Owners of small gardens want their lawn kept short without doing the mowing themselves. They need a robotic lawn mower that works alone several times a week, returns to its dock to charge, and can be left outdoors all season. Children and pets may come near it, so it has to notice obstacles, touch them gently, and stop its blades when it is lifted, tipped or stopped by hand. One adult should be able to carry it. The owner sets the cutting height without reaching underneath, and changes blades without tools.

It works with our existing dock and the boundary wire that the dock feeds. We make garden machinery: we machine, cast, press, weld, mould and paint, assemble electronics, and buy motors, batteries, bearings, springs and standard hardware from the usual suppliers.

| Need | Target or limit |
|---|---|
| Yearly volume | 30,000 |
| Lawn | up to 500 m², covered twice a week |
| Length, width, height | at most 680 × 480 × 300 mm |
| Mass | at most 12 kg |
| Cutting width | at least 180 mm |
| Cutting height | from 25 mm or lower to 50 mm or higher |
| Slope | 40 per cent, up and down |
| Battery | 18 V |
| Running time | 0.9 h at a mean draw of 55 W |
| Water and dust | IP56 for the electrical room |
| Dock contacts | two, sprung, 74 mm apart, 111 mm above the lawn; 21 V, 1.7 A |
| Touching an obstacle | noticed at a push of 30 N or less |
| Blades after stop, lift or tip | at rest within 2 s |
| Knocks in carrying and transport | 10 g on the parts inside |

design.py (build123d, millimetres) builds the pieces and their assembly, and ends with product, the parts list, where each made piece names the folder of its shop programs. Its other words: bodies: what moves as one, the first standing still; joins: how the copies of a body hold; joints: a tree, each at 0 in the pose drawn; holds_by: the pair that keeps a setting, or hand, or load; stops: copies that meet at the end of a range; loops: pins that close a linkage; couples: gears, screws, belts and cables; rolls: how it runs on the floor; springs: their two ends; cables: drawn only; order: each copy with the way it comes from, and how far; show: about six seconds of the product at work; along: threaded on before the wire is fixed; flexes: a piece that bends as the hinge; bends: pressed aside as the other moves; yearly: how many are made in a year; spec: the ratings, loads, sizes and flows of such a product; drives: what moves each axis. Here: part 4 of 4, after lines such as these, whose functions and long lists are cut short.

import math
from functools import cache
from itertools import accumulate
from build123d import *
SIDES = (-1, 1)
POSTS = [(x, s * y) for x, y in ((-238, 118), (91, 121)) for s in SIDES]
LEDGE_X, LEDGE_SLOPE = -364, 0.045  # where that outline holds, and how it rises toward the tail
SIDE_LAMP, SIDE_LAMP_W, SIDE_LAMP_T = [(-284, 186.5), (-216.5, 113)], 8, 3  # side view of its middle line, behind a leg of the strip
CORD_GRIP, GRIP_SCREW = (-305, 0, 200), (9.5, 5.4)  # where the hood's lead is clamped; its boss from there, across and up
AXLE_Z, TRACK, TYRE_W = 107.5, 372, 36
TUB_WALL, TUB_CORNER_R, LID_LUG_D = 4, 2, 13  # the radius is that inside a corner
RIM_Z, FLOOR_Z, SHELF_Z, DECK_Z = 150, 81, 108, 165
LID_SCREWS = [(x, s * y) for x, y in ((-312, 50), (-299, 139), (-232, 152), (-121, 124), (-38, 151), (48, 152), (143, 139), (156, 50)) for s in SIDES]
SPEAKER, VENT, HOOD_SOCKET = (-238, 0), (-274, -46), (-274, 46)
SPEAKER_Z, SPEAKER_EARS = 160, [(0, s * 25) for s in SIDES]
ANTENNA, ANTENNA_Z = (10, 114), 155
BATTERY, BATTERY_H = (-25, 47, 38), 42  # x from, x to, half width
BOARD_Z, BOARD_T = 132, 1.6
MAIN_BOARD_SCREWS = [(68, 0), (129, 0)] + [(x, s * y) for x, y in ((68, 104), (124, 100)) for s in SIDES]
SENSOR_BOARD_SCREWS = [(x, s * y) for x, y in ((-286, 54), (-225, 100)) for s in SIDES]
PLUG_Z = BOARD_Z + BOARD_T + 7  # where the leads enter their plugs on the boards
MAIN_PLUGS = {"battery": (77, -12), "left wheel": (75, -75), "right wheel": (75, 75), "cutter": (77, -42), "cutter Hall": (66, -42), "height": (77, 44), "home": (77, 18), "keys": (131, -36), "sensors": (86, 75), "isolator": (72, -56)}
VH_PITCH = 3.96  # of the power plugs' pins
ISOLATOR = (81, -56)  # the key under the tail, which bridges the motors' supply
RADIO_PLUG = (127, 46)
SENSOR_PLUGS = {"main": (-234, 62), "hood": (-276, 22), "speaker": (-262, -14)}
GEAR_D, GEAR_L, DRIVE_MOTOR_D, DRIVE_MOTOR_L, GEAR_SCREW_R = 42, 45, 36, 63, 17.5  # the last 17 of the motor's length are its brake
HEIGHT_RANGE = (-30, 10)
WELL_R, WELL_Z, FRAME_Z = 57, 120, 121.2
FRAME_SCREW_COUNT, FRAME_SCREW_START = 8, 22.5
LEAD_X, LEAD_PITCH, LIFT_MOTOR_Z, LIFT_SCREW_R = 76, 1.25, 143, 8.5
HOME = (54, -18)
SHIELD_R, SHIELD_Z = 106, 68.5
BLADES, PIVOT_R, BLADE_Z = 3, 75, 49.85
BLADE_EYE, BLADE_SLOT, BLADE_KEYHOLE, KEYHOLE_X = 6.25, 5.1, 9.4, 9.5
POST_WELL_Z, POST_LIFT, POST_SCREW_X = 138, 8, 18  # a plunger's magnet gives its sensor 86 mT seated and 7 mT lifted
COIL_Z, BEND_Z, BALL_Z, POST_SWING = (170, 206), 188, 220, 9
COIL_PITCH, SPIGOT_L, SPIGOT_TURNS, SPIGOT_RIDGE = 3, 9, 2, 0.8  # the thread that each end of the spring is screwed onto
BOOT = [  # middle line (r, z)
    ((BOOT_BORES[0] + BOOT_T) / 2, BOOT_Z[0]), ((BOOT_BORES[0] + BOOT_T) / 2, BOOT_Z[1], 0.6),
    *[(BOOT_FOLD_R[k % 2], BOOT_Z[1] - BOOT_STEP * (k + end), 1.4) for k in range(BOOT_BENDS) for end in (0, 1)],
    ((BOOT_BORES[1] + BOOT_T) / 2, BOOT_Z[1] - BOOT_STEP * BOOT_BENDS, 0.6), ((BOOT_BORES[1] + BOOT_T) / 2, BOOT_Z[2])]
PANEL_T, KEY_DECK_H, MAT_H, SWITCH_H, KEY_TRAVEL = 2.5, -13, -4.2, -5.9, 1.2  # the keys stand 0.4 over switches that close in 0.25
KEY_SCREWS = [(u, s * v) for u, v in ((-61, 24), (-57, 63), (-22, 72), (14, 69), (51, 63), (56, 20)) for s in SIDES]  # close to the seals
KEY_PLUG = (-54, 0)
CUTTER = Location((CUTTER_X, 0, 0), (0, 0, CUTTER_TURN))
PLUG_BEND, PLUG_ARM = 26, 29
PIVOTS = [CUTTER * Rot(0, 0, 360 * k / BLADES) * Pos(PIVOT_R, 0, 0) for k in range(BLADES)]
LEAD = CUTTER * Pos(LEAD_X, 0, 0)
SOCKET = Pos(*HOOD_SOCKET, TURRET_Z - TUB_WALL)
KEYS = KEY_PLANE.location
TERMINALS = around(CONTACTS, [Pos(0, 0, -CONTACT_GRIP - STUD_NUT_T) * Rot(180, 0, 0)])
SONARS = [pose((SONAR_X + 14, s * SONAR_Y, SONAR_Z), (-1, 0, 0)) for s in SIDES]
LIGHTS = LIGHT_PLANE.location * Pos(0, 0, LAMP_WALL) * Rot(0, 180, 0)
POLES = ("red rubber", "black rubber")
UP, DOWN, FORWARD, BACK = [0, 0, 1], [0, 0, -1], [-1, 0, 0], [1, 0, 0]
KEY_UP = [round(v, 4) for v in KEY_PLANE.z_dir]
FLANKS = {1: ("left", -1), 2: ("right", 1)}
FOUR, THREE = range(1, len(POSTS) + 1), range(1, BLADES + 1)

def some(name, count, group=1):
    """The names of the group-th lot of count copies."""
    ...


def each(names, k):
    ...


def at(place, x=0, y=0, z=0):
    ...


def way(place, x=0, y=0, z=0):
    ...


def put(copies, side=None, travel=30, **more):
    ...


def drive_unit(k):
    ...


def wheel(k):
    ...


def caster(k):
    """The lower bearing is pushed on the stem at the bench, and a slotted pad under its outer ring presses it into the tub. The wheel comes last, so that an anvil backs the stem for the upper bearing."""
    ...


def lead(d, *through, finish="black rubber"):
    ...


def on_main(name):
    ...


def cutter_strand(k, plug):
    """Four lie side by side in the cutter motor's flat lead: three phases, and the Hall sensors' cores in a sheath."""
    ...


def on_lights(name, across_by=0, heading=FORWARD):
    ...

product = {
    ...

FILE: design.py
    "springs": [
        {"copy": "Bellows-1", "from": ["frame", at(CUTTER, z=FRAME_Z)], "to": ["cutter", at(CUTTER, z=SHIELD_Z)]},
        *[{"copy": f"Lift spring-{k}", "from": ["plungers", [*POSTS[k - 1], POST_WELL_Z + 3]], "to": ["frame", [*POSTS[k - 1], DECK_Z]]} for k in FOUR],
        *[{"copy": f"Collision spring-{k}", "from": ["plungers", [*POSTS[k - 1], COIL_Z[0]]], "to": [f"post head {k}", [*POSTS[k - 1], COIL_Z[1]]]} for k in FOUR],
        *[{"copy": f"Post boot-{k}", "from": ["frame", [*POSTS[k - 1], BOOT[-1][1]]], "to": [f"post head {k}", [*POSTS[k - 1], BOOT[0][1]]]} for k in FOUR],
    ],

    "drives": [
        *[{"joint": f"{side} wheel", "by": each(["Wheel motor", "Wheel shaft"], k), "rated": 3.5, "peak": 7, "speed": 180} for k, (side, _) in FLANKS.items()],
        {"joint": "disc", "by": ["Cutter stator-1", "Cutter rotor-1"], "rated": 0.2, "peak": 0.4, "speed": 3300 * 6},
        {"joint": "height", "by": ["Height motor-1", "Height shaft-1"], "rated": 100, "peak": 200, "speed": 100 / 60 * LEAD_PITCH},
    ],
    "rolls": {"along": FORWARD, "wheels": [[f"{side} {kind}", copy] for k, (side, _) in FLANKS.items() for kind, copy in (("wheel", f"Tyre-{k}"), ("caster", f"Caster wheel half-{2 * k}"))]},
    # Rails: the battery gives 18 V through a 10 A blade fuse, 3.3 A while mowing and 12 A for seconds. A key or the dock wakes a power latch, which feeds all but the drive rail; switched off, the mower draws nothing.
    # The dock's charger brings 21 V, 1.7 A over the contacts, the hood's lead and the sensor board. The controller senses it, measures it, and switches it by the pack's voltage and temperature.
    # Relay K1 feeds, through the isolator key, the 18 V drive rail, which is precharged and read back: both wheel brakes, both wheel motors (own drivers, 2.7 A each at the peak), the cutter's bridge (5 A) and the height motor's (limited to 0.43 A, pulsed down to 12 V).
    # The stop key opens two closed contacts, each on a core of its own. Either, or a broken core, drops K1 without the controller, which compares the two; a latch keeps K1 off until it is armed anew.
    # 12 V from before K1 feeds the gate drivers and the wheel drivers' logic, so that the shorted windings brake the disc and the wheels after a stop. The wheel brakes, which spring shut, then hold the mower on a slope.
    # Each motor's Hall encoder comes back in its lead.
    # 5 V, 1.5 A from a step-down converter: relay, speaker, home switch, lift sensors and, through a fuse of their own, the hood's lamps and sonars. 3.3 V, 0.5 A from that: controller, radio, stop contacts, tilt and rain sensors; the wire coils' amplifiers and the bump sensors have a 3.3 V regulator of their own.
    # The leads to lid and hood have loops, so that either lifts 150 mm to be unplugged. The only plugs outside the tub are the sealed ones on the lid and under the tail.
    "cables": [
        lead(5, ("frame", (44, -12, FLOOR_Z + TUB_WALL + BATTERY_H), UP), ("frame", (44, -12, PLUG_Z), UP), ("frame", (60.5, -12, PLUG_Z + 16.5), BACK), on_main("battery")),
        *[lead(2.4, ("frame", (ISOLATOR[0] - 2.8, y, SHELF_Z + TUB_WALL + 11), FORWARD), ("frame", (62, y, SHELF_Z + TUB_WALL + 11), FORWARD), ("frame", (51, y, 134), UP), ("frame", (61, y, PLUG_Z + 11), BACK),
               ("frame", (MAIN_PLUGS["isolator"][0], y, PLUG_Z), DOWN), finish="red rubber") for y in (ISOLATOR[1] + s * VH_PITCH / 2 for s in SIDES)],
        *[lead(4.5, ("frame", (0, s * 70, AXLE_Z + DRIVE_MOTOR_D / 2), UP), ("frame", (40, s * 72, 168), BACK), on_main(f"{side} wheel")) for side, s in FLANKS.values()],
        *[cutter_strand(k, (MAIN_PLUGS["cutter"][0], MAIN_PLUGS["cutter"][1] + (k - 1) * VH_PITCH)) for k in range(3)], cutter_strand(3, MAIN_PLUGS["cutter Hall"]),
        lead(2.5, ("frame", at(LEAD, 7.1, 8.4, 93), [0, 1, 0]), ("frame", (-50, 82, 118), UP), ("frame", (-15, 58, 160), [1, -0.4, 0.2]), ("frame", (50, 44, 165), BACK), on_main("height")),
        lead(2.5, ("frame", at(CUTTER, HOME[0] + 2.3, HOME[1] - 1.9, 138), BACK), ("frame", (0, 18, 152), BACK), ("frame", (55, 18, 160), BACK), on_main("home")),
        lead(3, ("frame", at(KEYS, *KEY_PLUG, KEY_DECK_H - 6), [-v for v in KEY_UP]), ("frame", (14, 30, 192), [0.3, 1, -0.3]), ("frame", (50, 58, 186), BACK), ("frame", (84, 25, 182), [0, -1, 0]),
             ("frame", (82, -28, 178), [0, -1, 0]), ("frame", (98, -56, 176), BACK), ("frame", (123, -44, 166), [0.6, 0.6, -0.6]), on_main("keys")),
        lead(5, ("frame", (*SENSOR_PLUGS["main"], PLUG_Z), UP), ("frame", (-218, 70, 157), [1, 0.5, 0]), ("frame", (-160, 99, 142), BACK), ("frame", (-40, 99, 142), BACK), ("frame", (25, 90, 151), [1, -0.3, 0.3]), ("frame", (66, 80, 173), [1, -0.2, 0]), on_main("sensors")),
        *[lead(1.2, ("frame", (SPEAKER[0] - 5, s - 5, SPEAKER_Z - 5.5), DOWN), ("frame", (-228, s - 8, 146), BACK), ("frame", (-203, s - 14, 134), [0.3, -0.4, -1]), ("frame", (-200, -45, 118 - s), [0, -1, 0]),
               ("frame", (-204, -76 - s, 134), UP), ("frame", (-228, -62, 149 + s), [-1, 0.7, 0]), ("frame", (-252, -36, 150 + s), [-0.6, 1, 0]),
               ("frame", (SENSOR_PLUGS["speaker"][0], SENSOR_PLUGS["speaker"][1] + s, PLUG_Z), DOWN), finish=finish) for s, finish in zip(SIDES, POLES)],
        lead(1.1, ("frame", (ANTENNA[0] + 26, ANTENNA[1], ANTENNA_Z - 1), [1, 0, -1]), ("frame", (64, 104, 150), [1, -0.3, 0]), ("frame", (100, 92, 152), [1, -0.5, 0.1]), ("frame", (122, 62, 172), [0, -1, 0.7]),
             ("frame", (98, 8, 194), [-1, -0.3, 0.2]), ("frame", (72, 28, 200), [0, 1, 0]), ("frame", (96, 42, 192), [1, 0, -0.5]), ("frame", (*RADIO_PLUG, BOARD_Z + BOARD_T + 2), DOWN)),
        lead(6, on_lights("hood", heading=BACK), *[("hood", at(Pos(*CORD_GRIP), 5 * s), BACK) for s in SIDES], ("frame", (-264, -30, 196), [0.6, -1, -0.15]), ("frame", (-226, -62, 188), BACK), ("frame", (-196, -30, 186), [0, 1, 0]),
             ("frame", (-196, 16, 196), [0, 1, 0.1]), ("frame", at(SOCKET, PLUG_ARM + 18, 0, PLUG_BEND + 1), FORWARD), ("frame", at(SOCKET, PLUG_ARM, 0, PLUG_BEND + 1), FORWARD)),
        lead(3.5, ("frame", at(SOCKET, z=-13), DOWN), ("frame", (-260, 44, 146), [1, -0.3, 0]), ("frame", (-228, 32, 143), [1, -0.2, 0]), ("frame", (-194, 12, 146), [0, -1, 0.2]),
             ("frame", (-214, -8, 149), FORWARD), ("frame", (-246, 12, 149), [-1, 0.7, 0.1]), ("frame", (-264, 21, 153), [-1, 0.2, 0]), ("frame", (*SENSOR_PLUGS["hood"], PLUG_Z), DOWN)),
        *[lead(2, ("hood", at(SONARS[k - 1]), [1, 0, -0.5]), ("hood", (-337, s * 75, 174), BACK), ("hood", (-324, s * 56, 177), [0, -s, 0.1]), ("hood", (-324, s * 30, 185), [0, -s, 0.1]), on_lights(f"{side} sonar")) for k, (side, s) in FLANKS.items()],
        *[lead(2, ("hood", (SIDE_LAMP[0][0], s * 172.5, SIDE_LAMP[0][1]), [-1, -0.4 * s, 0.5]), ("hood", (-326, s * 132, 196), [-0.3, -s, 0]), ("hood", (-327, s * 38, 194), [0, -s, 0]), on_lights(f"{side} lamp")) for side, s in FLANKS.values()],
        *[lead(1.6, ("hood", at(TERMINALS[k - 1], 17, 0, 1.65), UP), ("hood", (-328, s * 32, 152), UP), ("hood", (-326, s * 6, 178), [0, -0.3 * s, 1]), on_lights("contacts", s * 2.1), finish=POLES[k - 1]) for k, (side, s) in FLANKS.items()],
    ],
    "order": [
        put("Tub-1"),
        *caster(1), *caster(2),
        {"group": "cup", "steps": [
            put("Motor cup-1"), put("Guide bush-1", DOWN), put("Guide bush-2", UP), put(each(["Lead nut", "Home magnet", "Cutter seal"], 1), DOWN), put("Nut circlip-1", UP),
            put(some("Screw seal", 4, 3), UP, 150), put(each(["Cutter stator", "Cutter rotor"], 1), UP, 150), put(some("Cutter motor screw", 4), DOWN), put("Lead guard-1", UP, 130), put(some("Guard screw", 2), UP)]},
        {"group": "screw", "steps": [put("Lead screw-1"), put(each(["Screw bearing outer", "Screw bearing inner"], 1), UP, 80), put("Screw circlip-1", UP, 80)]},
        {"group": "cutter", "steps": [
            put("Cutter frame-1"), put(some("Rod insert", 2) + ["Home switch-1"], UP), put(each(["Height motor", "Height shaft"], 1), DOWN, 45), put(some("Height motor screw", 4), UP),
            put("@screw", UP), put("Bearing cap-1", UP, 80), put(some("Bearing screw", 2), UP)]},
        put("Bellows-1", UP, 90), put("@cutter", UP, 110), put(some("Frame screw", FRAME_SCREW_COUNT), UP, 100), put("@cup", UP, 150), put(some("Guide rod", 2), UP, 90),
        *drive_unit(1), *drive_unit(2),
        put("Battery-1", UP, 80), put("Battery pad-1", UP), put("Battery strap-1", UP), put(some("Strap screw", 4), UP),
        put("Socket seal-2", UP), put("Isolator socket-1", UP), put("Socket nut-2", DOWN),
        put(each(["Main board", "Sensor board"], 1), UP), put(some("Board screw", len(MAIN_BOARD_SCREWS + SENSOR_BOARD_SCREWS)), UP),
        {"group": "keys", "steps": [put("Key panel-1"), put("Rain sensor-1", KEY_UP), put(each(["Stop key", "Light bar"], 1), [-v for v in KEY_UP]), put("Key mat-1", [-v for v in KEY_UP]), put("Key board-1", [-v for v in KEY_UP])]},
        {"group": "lid", "steps": [
            put("Lid-1"), put("Panel gasket-1", KEY_UP), put("@keys", KEY_UP), put(some("Key screw", len(KEY_SCREWS)), [-v for v in KEY_UP]),
            put("Speaker seal-1", DOWN), put(each(["Speaker", "Antenna"], 1), DOWN), put(some("Speaker screw", 2) + ["Antenna screw-1"], DOWN), put("Gland seal-1", UP), put("Vent-1", UP), put("Gland nut-1", DOWN),
            put("Socket seal-1", DOWN), put("Hood socket-1", DOWN, 45), put("Socket nut-1", UP)]},
        put("Lid seal-1", UP), put("@lid", UP, 90), put(some("Lid screw", len(LID_SCREWS)), UP),
        *[step for k in FOUR for step in ({"group": f"plunger {k}", "steps": [put(f"Plunger-{k}"), put(f"Lift magnet-{k}", DOWN)]}, put(f"@plunger {k}", UP))],
        *[put(some(name, count), UP, 60) for name, count in (("Lift spring", 4), ("Post seal", 4), ("Post cap", 4), ("Post screw", 8))],
        *[put(f"{name}-{k}", UP, 12, lead=COIL_PITCH, at=[*POSTS[k - 1], COIL_Z[0]]) for name in ("Collision spring", "Post head") for k in FOUR],
        put(some("Post boot", 4), UP, 70),
        put("Blade shield-1", DOWN), put(some("Shield screw", 4), DOWN), put("Disc hub-1", DOWN), put("Hub washer-1", DOWN), put("Hub screw-1", DOWN),
        {"group": "disc", "steps": [put("Blade disc-1"), put(some("Blade pin", BLADES), DOWN), put(some("Pin nut", BLADES), UP)]},
        put("@disc", DOWN), put("Blade retainer-1", DOWN), put(some("Disc screw", BLADES), DOWN),
        *[put(f"Blade-{k}", path=[[0, 0, 1.8], way(PIVOTS[k - 1], -KEYHOLE_X), [0, 0, -20]]) for k in THREE],
        *wheel(1), *wheel(2),
        {"group": "bumper", "steps": [
            put("Bumper-1"), put("Bump magnet-1", BACK), put("Magnet screw-1", BACK), put(some("Charging contact", 2), FORWARD, 80),
            put(some("Contact nut", 2, 1), BACK), put(some("Ring terminal", 2), BACK), put(some("Contact nut", 2, 2), BACK)]},
        {"group": "strip", "steps": [put("Light strip-1"), put("Left lamp-1", [0, 1, 0]), put("Right lamp-1", [0, -1, 0])]},
        {"group": "lamp", "steps": [put("Lamp housing-1"), put("Light board-1", way(LIGHTS, z=-1)), put("Potting resin-1", in_place="poured")]},
        {"group": "hood", "steps": [
            put("Fascia-1"), put(some("Sonar sleeve", 2), BACK), put(some("Sonar", 2), BACK), put("@strip", UP, 40), put("@lamp", BACK), put("Hood-1", UP, 150), put(some("Nose screw", 4), BACK),
            put("Cord grip-1", DOWN), put("Grip screw-1", DOWN), put("Badge-1", UP), put("Nose trim-1", [-1, 0, -LEDGE_SLOPE], 260), put("Skirt-1", DOWN, 200), put(some("Arch screw", 4, 1), DOWN),
            put("Rear panel-1", BACK, 70), put(some("Panel screw", 2), FORWARD), put("Rear hood-1", UP, 120), put(some("Arch screw", 4, 2), DOWN),
            put("@bumper", [-1, 0, -LEDGE_SLOPE / 10], 280), put(some("Bumper screw", 2), BACK), put(some("Bumper end screw", 2), DOWN)]},
        put("Hood plug-1", UP), put("@hood", UP, 220), put(some("Socket cap", 4), UP, 50), put(some("Stud screw", 4), UP, 50),
        put("Isolator key-1", DOWN),
    ],
    "show": [
        {"light": True, "move": {"height": -20, "disc": -720}, "seconds": 1.2},
        {"move": {"roll": 500, "disc": -3600}, "seconds": 2, "steady": True},
        {"move": {"post 1": POST_SWING - 1, "disc": -4000}, "seconds": 0.3},
        {"move": {"post 1": 0, "left swivel": 180, "right swivel": 180, "roll": 300, "disc": -5000}, "seconds": 1.2},
        {"move": {"stop key": -KEY_TRAVEL, "height": HEIGHT_RANGE[1], "disc": -5400, "blade 1": 60, "blade 2": 40, "blade 3": 80}, "seconds": 0.9},
        {"move": {"stop key": 0, "hood lift": POST_LIFT}, "seconds": 0.5},
    ],
    "spec": {"size": [610, 430, 272], "grams": 10640, "volts": 18, "watts": 55, "run_hours": 0.9, "ip": 56},
}
